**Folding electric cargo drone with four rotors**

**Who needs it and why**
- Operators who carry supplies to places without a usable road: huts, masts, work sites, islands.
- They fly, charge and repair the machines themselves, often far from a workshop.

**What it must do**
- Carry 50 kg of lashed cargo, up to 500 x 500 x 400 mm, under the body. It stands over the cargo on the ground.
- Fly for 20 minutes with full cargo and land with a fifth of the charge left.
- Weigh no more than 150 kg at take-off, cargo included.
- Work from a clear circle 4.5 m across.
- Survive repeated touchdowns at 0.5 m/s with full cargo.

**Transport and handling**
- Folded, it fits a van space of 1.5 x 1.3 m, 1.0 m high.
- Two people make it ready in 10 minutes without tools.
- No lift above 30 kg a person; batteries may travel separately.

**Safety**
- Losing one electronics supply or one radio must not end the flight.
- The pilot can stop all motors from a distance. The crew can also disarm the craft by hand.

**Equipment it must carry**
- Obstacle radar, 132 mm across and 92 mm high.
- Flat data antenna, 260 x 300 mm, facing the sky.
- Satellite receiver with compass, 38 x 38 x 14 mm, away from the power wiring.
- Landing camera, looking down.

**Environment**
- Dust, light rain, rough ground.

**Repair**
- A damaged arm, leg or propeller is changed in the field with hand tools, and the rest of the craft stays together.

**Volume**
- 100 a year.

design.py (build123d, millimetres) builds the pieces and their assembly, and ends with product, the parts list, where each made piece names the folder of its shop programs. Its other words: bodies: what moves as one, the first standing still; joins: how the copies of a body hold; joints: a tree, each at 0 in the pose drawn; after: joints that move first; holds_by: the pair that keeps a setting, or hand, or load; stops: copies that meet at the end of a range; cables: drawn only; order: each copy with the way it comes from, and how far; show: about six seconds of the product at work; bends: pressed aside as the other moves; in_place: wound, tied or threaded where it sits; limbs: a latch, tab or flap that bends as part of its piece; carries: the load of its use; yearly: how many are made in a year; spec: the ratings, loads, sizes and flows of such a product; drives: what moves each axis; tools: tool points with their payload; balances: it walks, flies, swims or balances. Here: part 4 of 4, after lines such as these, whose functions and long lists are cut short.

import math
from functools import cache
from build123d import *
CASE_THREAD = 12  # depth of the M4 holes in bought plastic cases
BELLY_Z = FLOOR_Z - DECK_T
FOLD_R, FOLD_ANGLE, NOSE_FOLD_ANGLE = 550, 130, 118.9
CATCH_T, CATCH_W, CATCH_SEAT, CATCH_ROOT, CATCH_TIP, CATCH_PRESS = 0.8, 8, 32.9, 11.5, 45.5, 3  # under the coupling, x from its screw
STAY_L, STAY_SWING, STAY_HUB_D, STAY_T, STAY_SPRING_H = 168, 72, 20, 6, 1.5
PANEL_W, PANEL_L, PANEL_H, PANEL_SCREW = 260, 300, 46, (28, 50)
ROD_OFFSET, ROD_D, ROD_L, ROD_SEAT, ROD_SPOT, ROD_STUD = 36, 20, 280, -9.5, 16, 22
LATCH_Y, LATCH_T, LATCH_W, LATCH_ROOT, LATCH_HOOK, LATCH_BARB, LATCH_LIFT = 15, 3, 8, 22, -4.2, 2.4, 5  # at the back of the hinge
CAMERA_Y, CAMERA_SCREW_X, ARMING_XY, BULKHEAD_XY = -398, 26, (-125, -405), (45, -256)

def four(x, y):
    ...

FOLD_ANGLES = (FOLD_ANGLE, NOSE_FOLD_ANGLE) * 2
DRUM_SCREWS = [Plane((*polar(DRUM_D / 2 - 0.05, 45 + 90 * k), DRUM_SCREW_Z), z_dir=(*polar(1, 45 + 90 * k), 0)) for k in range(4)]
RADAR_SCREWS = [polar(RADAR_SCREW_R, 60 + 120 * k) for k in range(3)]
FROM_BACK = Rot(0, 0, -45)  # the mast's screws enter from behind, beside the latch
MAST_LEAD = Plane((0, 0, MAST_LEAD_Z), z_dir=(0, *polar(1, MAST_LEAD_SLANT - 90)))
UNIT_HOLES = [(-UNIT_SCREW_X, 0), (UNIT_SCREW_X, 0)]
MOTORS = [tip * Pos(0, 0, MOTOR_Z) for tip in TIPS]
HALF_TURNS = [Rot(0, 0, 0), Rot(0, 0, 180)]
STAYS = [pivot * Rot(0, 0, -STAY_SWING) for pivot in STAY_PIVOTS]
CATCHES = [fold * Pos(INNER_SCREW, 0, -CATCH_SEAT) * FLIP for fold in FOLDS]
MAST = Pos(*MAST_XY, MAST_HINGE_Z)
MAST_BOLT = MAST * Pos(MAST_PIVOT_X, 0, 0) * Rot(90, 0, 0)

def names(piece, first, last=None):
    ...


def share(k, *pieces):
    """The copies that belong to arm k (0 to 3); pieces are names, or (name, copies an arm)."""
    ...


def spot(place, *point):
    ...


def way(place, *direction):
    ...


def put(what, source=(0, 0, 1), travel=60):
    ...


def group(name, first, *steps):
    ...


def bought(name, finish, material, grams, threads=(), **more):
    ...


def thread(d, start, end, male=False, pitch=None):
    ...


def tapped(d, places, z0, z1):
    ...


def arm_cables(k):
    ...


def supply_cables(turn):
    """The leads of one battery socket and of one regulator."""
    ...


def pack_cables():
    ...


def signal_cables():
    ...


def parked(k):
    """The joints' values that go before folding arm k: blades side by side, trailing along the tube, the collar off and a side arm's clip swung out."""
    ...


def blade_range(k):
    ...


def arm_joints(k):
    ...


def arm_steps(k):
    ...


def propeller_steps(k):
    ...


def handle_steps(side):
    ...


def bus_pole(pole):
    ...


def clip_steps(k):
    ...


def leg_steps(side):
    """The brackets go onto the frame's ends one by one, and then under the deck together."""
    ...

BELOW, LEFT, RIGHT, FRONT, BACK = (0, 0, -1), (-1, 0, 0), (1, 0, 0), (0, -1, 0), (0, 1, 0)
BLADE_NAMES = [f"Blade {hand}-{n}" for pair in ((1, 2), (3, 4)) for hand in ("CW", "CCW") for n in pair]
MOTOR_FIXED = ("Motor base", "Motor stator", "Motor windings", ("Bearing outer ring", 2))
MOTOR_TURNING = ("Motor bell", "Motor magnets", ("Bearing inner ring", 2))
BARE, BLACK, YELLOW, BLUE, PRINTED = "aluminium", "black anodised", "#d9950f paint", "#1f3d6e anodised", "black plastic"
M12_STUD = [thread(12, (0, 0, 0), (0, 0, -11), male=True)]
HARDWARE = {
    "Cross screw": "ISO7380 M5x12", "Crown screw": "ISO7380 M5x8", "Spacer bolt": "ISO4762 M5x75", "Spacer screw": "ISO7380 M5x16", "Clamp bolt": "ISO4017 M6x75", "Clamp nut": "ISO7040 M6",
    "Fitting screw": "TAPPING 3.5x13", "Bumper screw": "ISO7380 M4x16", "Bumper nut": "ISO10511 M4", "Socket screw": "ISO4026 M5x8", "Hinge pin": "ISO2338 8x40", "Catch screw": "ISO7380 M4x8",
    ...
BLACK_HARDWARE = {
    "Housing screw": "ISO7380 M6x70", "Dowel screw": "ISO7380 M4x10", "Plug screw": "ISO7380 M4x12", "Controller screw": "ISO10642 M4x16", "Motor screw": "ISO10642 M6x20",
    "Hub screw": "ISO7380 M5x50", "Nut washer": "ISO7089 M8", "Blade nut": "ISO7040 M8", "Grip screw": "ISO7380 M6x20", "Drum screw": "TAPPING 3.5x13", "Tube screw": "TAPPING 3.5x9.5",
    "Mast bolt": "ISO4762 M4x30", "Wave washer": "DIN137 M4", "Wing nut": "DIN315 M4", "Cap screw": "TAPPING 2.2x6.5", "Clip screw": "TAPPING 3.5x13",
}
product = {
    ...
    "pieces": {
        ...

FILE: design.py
        "Arm terminal": bought("bare ring terminal 16 mm2, M6", "tin", "copper, tinned", 5),
        "Battery terminal": bought("bare ring terminal 35 mm2, M6", "tin", "copper, tinned", 10),
        "Regulator terminal": bought("bare ring terminal 2.5 mm2, M6", "tin", "copper, tinned", 2),
        "Flight controller": bought("flight controller 12 V 5 W with two supply inlets, gyroscopes, accelerometers and barometer", "grey anodised", "aluminium", 140),
        "Regulator": bought("fused step-down regulator 90 V to 12 V 5 A", BLACK, "aluminium", 90, tapped(4, UNIT_HOLES, 0, 8)),
        "Radio": bought("control and telemetry radio 12 V 4 W, with stop and link outputs", BLACK, "aluminium", 110, tapped(4, UNIT_HOLES, 0, 8)),
        "Rod antenna": bought("glass-fibre rod antenna 20 x 280, M10 stud", "#d8d6d0 paint", "glass fibre", 60, [thread(10, (0, 0, 0), (0, 0, -ROD_STUD), male=True)]),
        "Panel antenna": bought("flat panel data antenna 260 x 300, 12 V 15 W", "#e3e6f0 plastic", "PC", 1100, tapped(4, four(*PANEL_SCREW), 0, CASE_THREAD)),
        "Antenna plug": bought("keyed 8-pole bulkhead connector M12, 2 A", "#2d5490 plastic", "PA6", 20, M12_STUD),
        "Arming plug": bought("arming plug and socket M12, 5 A", "#b0202a plastic", "PA6", 20, M12_STUD),
        "Radar": bought("scanning obstacle radar 12 V 6 W", "dark grey plastic", "PC", 550, tapped(4, RADAR_SCREWS, 0, CASE_THREAD)),
        "Satellite receiver": bought("satellite receiver with compass 5 V 0.25 W", "grey plastic", "PC", 30),
        "Landing camera": bought("landing camera 12 V 2 W", PRINTED, "PC", 120, tapped(4, [(-CAMERA_SCREW_X, 0), (CAMERA_SCREW_X, 0)], 0, -CASE_THREAD)),
        "Status lamp": bought("LED status lamp 5 V 0.25 W", "#8a8a86 plastic", "PC", 8),
        "Lashing eye": bought("eye bolt DIN580 M8, 140 kg", "blackened steel", "forged steel C15E", 47, [thread(8, (0, 0, 0), (0, 0, -13), male=True)]),
        "Grommet": bought("slit cable grommet 7 mm bore for a 12.5 mm hole", "black rubber", "rubber EPDM", 1),
        "Cable bush": bought("slit flanged cable bush 5.5 mm bore for a 9 mm hole", "black rubber", "rubber EPDM", 0.4),
        "Cable sleeve": bought("slit cable sleeve 4.2 x 9 x 14", "black rubber", "rubber CR", 0.9),
        "Stub bush": bought("cable end bush for 50 x 3 tube", PRINTED, "PA6", 5),
        "Hinge bush": bought("flanged composite bush 8 x 10 x 7.5, flange 15", "tin-plated steel", "mild steel strip with sintered bronze and PTFE lining", 2.3),
        "Mast washer": bought("large or penny washer ISO7093 M4, 12 x 1, zinc steel", "zinc steel", "mild steel", 0.77),
        **{name: {"bought": "RIVET 4x4", "finish": BARE} for name in ("Gantry rivet", "Corner rivet", "Bridge rivet", "Strap rivet")},
        **{name: {"bought": size, **({} if name == "Hinge pin" else {"finish": "zinc steel"})} for name, size in HARDWARE.items()},
        **{name: {"bought": size, "finish": "blackened steel"} for name, size in BLACK_HARDWARE.items()},
    },
    "bodies": {
        "frame": ["Lower deck-1"],
        **{f"arm {k + 1}": share(k, "Outer socket", "Cable guide", ("Hinge bush", 2), "Arm tube", "Tube cap", ("Motor clamp", 4), "Motor plate", "Under plate", ("Housing screw", 4), "Dowel screw", "Plus plug", "Minus plug",
                                 ("Plug screw", 2), "Speed controller", "Controller lamp", "Signal plug", ("Controller screw", 4), ("Motor screw", 4), *MOTOR_FIXED)
           + share(k, ("Socket screw", 4))[2:] for k in range(4)},
        **{f"collar {k + 1}": share(k, "Collar") for k in range(4)},
        **{f"rotor {k + 1}": share(k, *MOTOR_TURNING, ("Hub spacer", 2), ("Hub plate", 2), ("Hub screw", 4), ("Blade washer", 4), ("Blade bolt", 2), ("Nut washer", 2), ("Blade nut", 2)) for k in range(4)},
        **{f"blade {b + 1}": [name, f"Blade bush-{b + 1}"] for b, name in enumerate(BLADE_NAMES)},
        **{f"stay {k // 2 + 1}": [f"Clip stay-{k // 2 + 1}", *share(k, "Arm clip", ("Clip screw", 2))] for k in (0, 2)},
        "mast": ["Mast tongue-1", "Mast upper tube-1", "Mast head-1", "Mast cap-1", "Satellite receiver-1", *names("Tube screw", 3, 4), *names("Cap screw", 1, 2)],
    },
    "joins": [
        *[[*share(k, a, b), how] for k in range(4) for a, b, how in [
            ("Arm stub", "Inner socket", "glue"), ("Arm tube", "Outer socket", "glue"), ("Hinge pin", "Inner socket", "press"), ("Cable guide", "Outer socket", "glue"),
            ("Tube cap", "Arm tube", "glue"), ("Stub bush", "Arm stub", "glue")]],
        *[[bush, f"Outer socket-{k + 1}", "press"] for k in range(4) for bush in share(k, ("Hinge bush", 2))],
        *[[f"Blade bush-{b + 1}", name, "glue"] for b, name in enumerate(BLADE_NAMES)],
        *[[nut, f"Bus plate-{k + 1}", "press"] for k in range(2) for nut in share(k, ("Terminal nut", 8))],
        *[[nut, deck, "press"] for k, deck in enumerate(("Lower deck-1", "Upper deck-1")) for nut in share(k, ("Lid nut", 4))],
        *[[pad, "Upper deck-1", "glue"] for pad in names("Battery pad", 1, 4)],
        *[[pad, f"{wall}-{k + 1}", "glue"] for k in range(2) for pad, wall in zip(share(k, ("End pad", 3)), ("End wall", "End wall", "Gantry frame"))],
        *[[*share(k, "Edge trim", "Side wall"), "glue"] for k in range(2)],
        *[[pad, other, "glue"] for pad in names("Controller pad", 1, 2) for other in ("Bus cap-1", "Flight controller-1")],
        ["Cable bush-1", "Post-1", "glue"], ["Cable sleeve-1", "Mast foot-1", "glue"], ["Status lamp-1", "Nose cover-1", "glue"], ["Mast lower tube-1", "Mast foot-1", "glue"], ["Satellite receiver-1", "Mast head-1", "glue"],
        *[[strap, pack, "tie"] for strap in names("Battery strap", 1, 2) for pack in names("Battery", 1, 3)],
        ["Post ring-1", "Post foot-1", "clamp"], ["Post foot-1", "Post-1", "clamp"],
    ],
    "joints": [
        *[joint for k in range(4) for joint in arm_joints(k)],
        *[{"name": f"stay {n}", "type": "hinge", "on": "frame", "moves": f"stay {n}", "at": spot(stay, 0, 0, 0), "axis": [0, 0, 1], "range": [0, STAY_SWING],
           "holds_by": [f"Stay washer-{n}", f"Clip stay-{n}"]} for n, stay in enumerate(STAYS, 1)],
        {"name": "mast", "type": "hinge", "on": "frame", "moves": "mast", "at": spot(MAST_BOLT, 0, 0, 0), "axis": [0, 1, 0], "range": [0, 90], "after": {"mast latch": LATCH_LIFT},
         "holds_by": ["Mast fork-1", "Mast tongue-1"]},
    ],
    "limbs": [
        *[{"name": f"catch {n}", "of": f"Collar catch-{n}", "box": [[CATCH_ROOT, -CATCH_W, -1], [CATCH_TIP + 1, CATCH_W, 2]], "at": spot(catch, CATCH_ROOT, 0, CATCH_T / 2),
           "axis": way(catch, 0, 1, 0), "range": [0, CATCH_PRESS]} for n, catch in enumerate(CATCHES, 1)],
        {"name": "mast latch", "of": "Mast tongue-1", "box": [[-LATCH_W, LATCH_Y - LATCH_BARB - 0.1, LATCH_HOOK - 14], [LATCH_W, LATCH_Y + LATCH_T + 4, LATCH_ROOT - 0.5]],
         "at": spot(MAST, 0, LATCH_Y + LATCH_T / 2, LATCH_ROOT), "axis": [1, 0, 0], "range": [0, LATCH_LIFT]},
    ],
    "bends": [share(k, "Arm clip", "Arm tube") for k in range(4)],
    "stops": [
        *[{"joint": f"fold {k + 1}", "at": at, "between": share(k, "Inner socket", "Outer socket")} for k, at in ((0, 0), (1, 0), (2, 0), (3, 0), (0, FOLD_ANGLE), (2, FOLD_ANGLE))],
        {"joint": "fold 2", "at": NOSE_FOLD_ANGLE, "between": ["Arm tube-2", "Bumper-1"]},
        {"joint": "fold 4", "at": NOSE_FOLD_ANGLE, "between": ["Arm tube-4", "Bumper-3"]},
        *[{"joint": f"blade {b + 1}", "at": at, "between": [name, f"Hub spacer-{b // 2 * 2 + 2}"]}
          for b, name in enumerate(BLADE_NAMES) for at in blade_range(b // 2)],
        *[{"joint": f"stay {n}", "at": at, "between": [f"Clip stay-{n}", f"Stay stop-{n}"]} for n in (1, 2) for at in (0, STAY_SWING)],
        *[{"joint": "mast", "at": at, "between": ["Mast fork-1", "Mast tongue-1"]} for at in (0, 90)],
    ],
    "drives": [{"joint": f"rotor {k + 1}", "by": share(k, "Motor base", "Motor bell"), "rated": 25, "peak": 38, "speed": 2600 * 6, "brake": False} for k in range(4)],
    "tools": [{"on": "Lower deck-1", "at": [0, 0, BELLY_Z - 28], "payload_kg": 50}],  # the middle of the four eyes that the cargo is lashed to
    "balances": True,
    "carries": [{"on": names("Lashing eye", 1, 4), "newtons": 490}],
    "cables": [*[c for k in range(4) for c in arm_cables(k)], *[c for turn in HALF_TURNS for c in supply_cables(turn)], *pack_cables(), *signal_cables()],
    "order": [
        {"put": ["Lower deck-1"]}, put(names("Lid nut", 1, 4)),
        put("Bus base-1"), *bus_pole(0), put("Bus spacer-1"), *bus_pole(1), put("Bus cap-1"), put(names("Bus bolt", 1, 4)), put(names("Bus nut", 1, 4), BELOW),
        put(names("Controller pad", 1, 2)), put("Flight controller-1"),
        put(names("Regulator", 1, 2) + names("Radio", 1, 2)), put(names("Unit screw", 1, 8), BELOW), put("Landing camera-1", BELOW), put(names("Camera screw", 1, 2)),
        group("hood", "Board hood-1", put("Signal board-1", BELOW), put(names("Board screw", 1, 6), BELOW)), put("@hood"), put(names("Cover screw", 5, 6), BELOW),
        put("Arming plug-1", BELOW), put("Panel nut-2"),
        put(names("Bumper", 1, 4), BELOW, 90), put(names("Bumper screw", 1, 4), BELOW), put(names("Bumper nut", 1, 4)),
        group("nose", "Nose cover-1", put("Status lamp-1", BACK, 10)), put("@nose", travel=70),
        *handle_steps(0), *handle_steps(1), put(names("Fitting screw", 1, 2) + names("Handle screw, thread lock", 1, 4), BELOW),
        put(names("Deck spacer", 1, 6) + names("Leg pillar", 1, 8)), put(names("Spacer screw", 1, 6), BELOW), put(names("Lashing eye", 1, 4), BELOW), put(names("Eye nut", 1, 4)),
        put([name for k in range(4) for name in share(k, ("Root clamp", 4))[:2]]), put(names("Cross screw", 1, 4) + names("Crown screw", 1, 4), BELOW),
        put(names("Stay stop", 1, 2)), put(names("Stay nut", 1, 2), BELOW), *[step for k in range(4) for step in clip_steps(k)], put(names("Stay washer", 1, 2)), put(names("Clip post screw", 1, 4), BELOW),
        *[step for k in range(4) for step in arm_steps(k)],
        put(names("Arm terminal", 1, 8) + names("Battery terminal", 1, 4) + names("Regulator terminal", 1, 4)), put(names("Terminal screw", 1, 16)),
        put("Bus cover-1"), put("Bus cover-2"), put(names("Cover screw", 1, 4), BELOW),
        group("top", "Upper deck-1", put("Grommet-1", travel=10), put(names("Lid nut", 5, 8), BELOW),
              put([name for k in range(4) for name in share(k, ("Root clamp", 4))[2:]], BELOW), put(names("Cross screw", 5, 8) + names("Crown screw", 5, 8)),
              put(names("Side wall", 1, 2)), put("End wall-1", FRONT), put("End wall-2", BACK), put(names("Corner rivet", 1, 4), LEFT), put(names("Corner rivet", 5, 8), RIGHT),
              put(["Battery socket-1", "Twin socket-1", *names("Battery plug", 1, 3)]), put("Post foot-1"), put(names("Tray screw", 1, 12) + names("Flange screw", 1, 6), travel=80), put(names("Tray nut", 1, 18), BELOW),
              put(names("Gantry frame", 1, 2)), put(names("Gantry rivet", 1, 6), FRONT, 15), put(names("Gantry rivet", 7, 12), BACK, 15),
              group("panel", "Bridge-1", put("Panel antenna-1"), put(names("Panel screw", 1, 4), BELOW)), put("@panel"), put(names("Bridge rivet", 1, 4)),
              put("Antenna plug-1"), put("Panel nut-1", BELOW)),
        put("@top", travel=100), put(names("Spacer screw", 7, 12) + names("Handle screw, thread lock", 5, 8) + names("Clip post screw", 5, 8), travel=20),
        put(names("Clamp bolt", 1, 16), travel=90), put(names("Clamp nut", 1, 16), BELOW, 20),
        *leg_steps(0), *leg_steps(1), put(names("Spacer bolt", 1, 8), travel=90),
        put("Mast foot-1", travel=80), put("Keel screw-1", BELOW), put("Cable sleeve-1", way(Location(MAST_LEAD), 0, 0, 1), 15), put("Mast lower tube-1"), put("Mast fork-1"), put("Tube screw-2", way(FROM_BACK, *LEFT)),
        group("upper mast", "Mast upper tube-1", put("Mast tongue-1", BELOW), put("Mast head-1"), put(names("Tube screw", 3, 4), way(FROM_BACK, *LEFT)), put("Satellite receiver-1"), put("Mast cap-1"), put(names("Cap screw", 1, 2), BACK)),
        put("@upper mast"), put("Mast washer-1", FRONT, 15), put("Mast bolt-1", FRONT), *[put(name, BACK, 15) for name in ("Mast washer-2", "Wave washer-1", "Wing nut-1")],
        put("Post ring-1"), put("Post bolt-1", FRONT), put("Post nut-1", BACK, 15),
        group("drum", "Drum base-1", put("Post head-1", BELOW), put(names("Post head screw", 1, 3)), put("Radar-1"), put(names("Radar screw", 1, 3), BELOW),
              put("Drum cover-1", travel=120), *[put(f"Drum screw-{n}", way(Location(seat), 0, 0, 1), 20) for n, seat in enumerate(DRUM_SCREWS, 1)], put("Post-1", BELOW), put("Tube screw-1", LEFT), put("Cable bush-1", RIGHT, 10)),
        put("@drum"),
        put("Belly lid-1", BELOW), put(names("Lid screw", 1, 4), BELOW), *[{"put": what, "path": [[0, 0, 90], [450, 0, 0]]} for what in (["Hatch lid-1"], names("Lid screw", 5, 8))],
        put(names("Battery pad", 1, 4), travel=20), put(names("End pad", 1, 3), BACK, 20), put(names("End pad", 4, 6), FRONT, 20), put("Edge trim-1", RIGHT, 10), put("Edge trim-2", LEFT, 10),
        *[{"put": [f"Battery-{n}"], "path": [[0, 0, lift], [out, 0, 0]]} for n, lift, out in ((1, 62, 320), (2, 62, -320), (3, 2, 400))],
        # The straps are riveted on before the packs come in and close at their buckles; the battery plugs come with the packs
        {"put": names("Battery strap", 1, 2), "in_place": "tied"}, put(names("Strap rivet", 1, 2), LEFT, 15), put(names("Strap rivet", 3, 4), RIGHT, 15),
        *[step for k in range(4) for step in propeller_steps(k)],
    ],
    "show": [
        {"move": {f"rotor {k + 1}": (-1, 1)[k % 2] * 360 for k in range(4)}, "seconds": 1},
        {"move": {f"rotor {k + 1}": (-1, 1)[k % 2] * 2160 + parked(k)[f"rotor {k + 1}"] for k in range(4)}, "seconds": 2.5, "steady": True},
        {"move": {**{joint: value for k in range(4) for joint, value in parked(k).items() if not joint.startswith(("rotor", "collar"))}, "mast latch": LATCH_LIFT}, "seconds": 0.7},
        {"move": {f"collar {k + 1}": parked(k)[f"collar {k + 1}"] for k in range(4)}, "seconds": 0.6},
        {"move": {**{f"fold {k + 1}": FOLD_ANGLES[k] for k in range(4)}, "mast": 90}, "seconds": 2},
    ],
    "spec": {
        "grams": 80000,
        "volts": 66.6, "watts": 17500,
        "loads": [{"on": f"Motor plate-{k + 1}", "newtons": 540, "way": [0, 0, 1], "at": spot(MOTORS[k], 0, 0, 0)} for k in range(4)],
    },
}
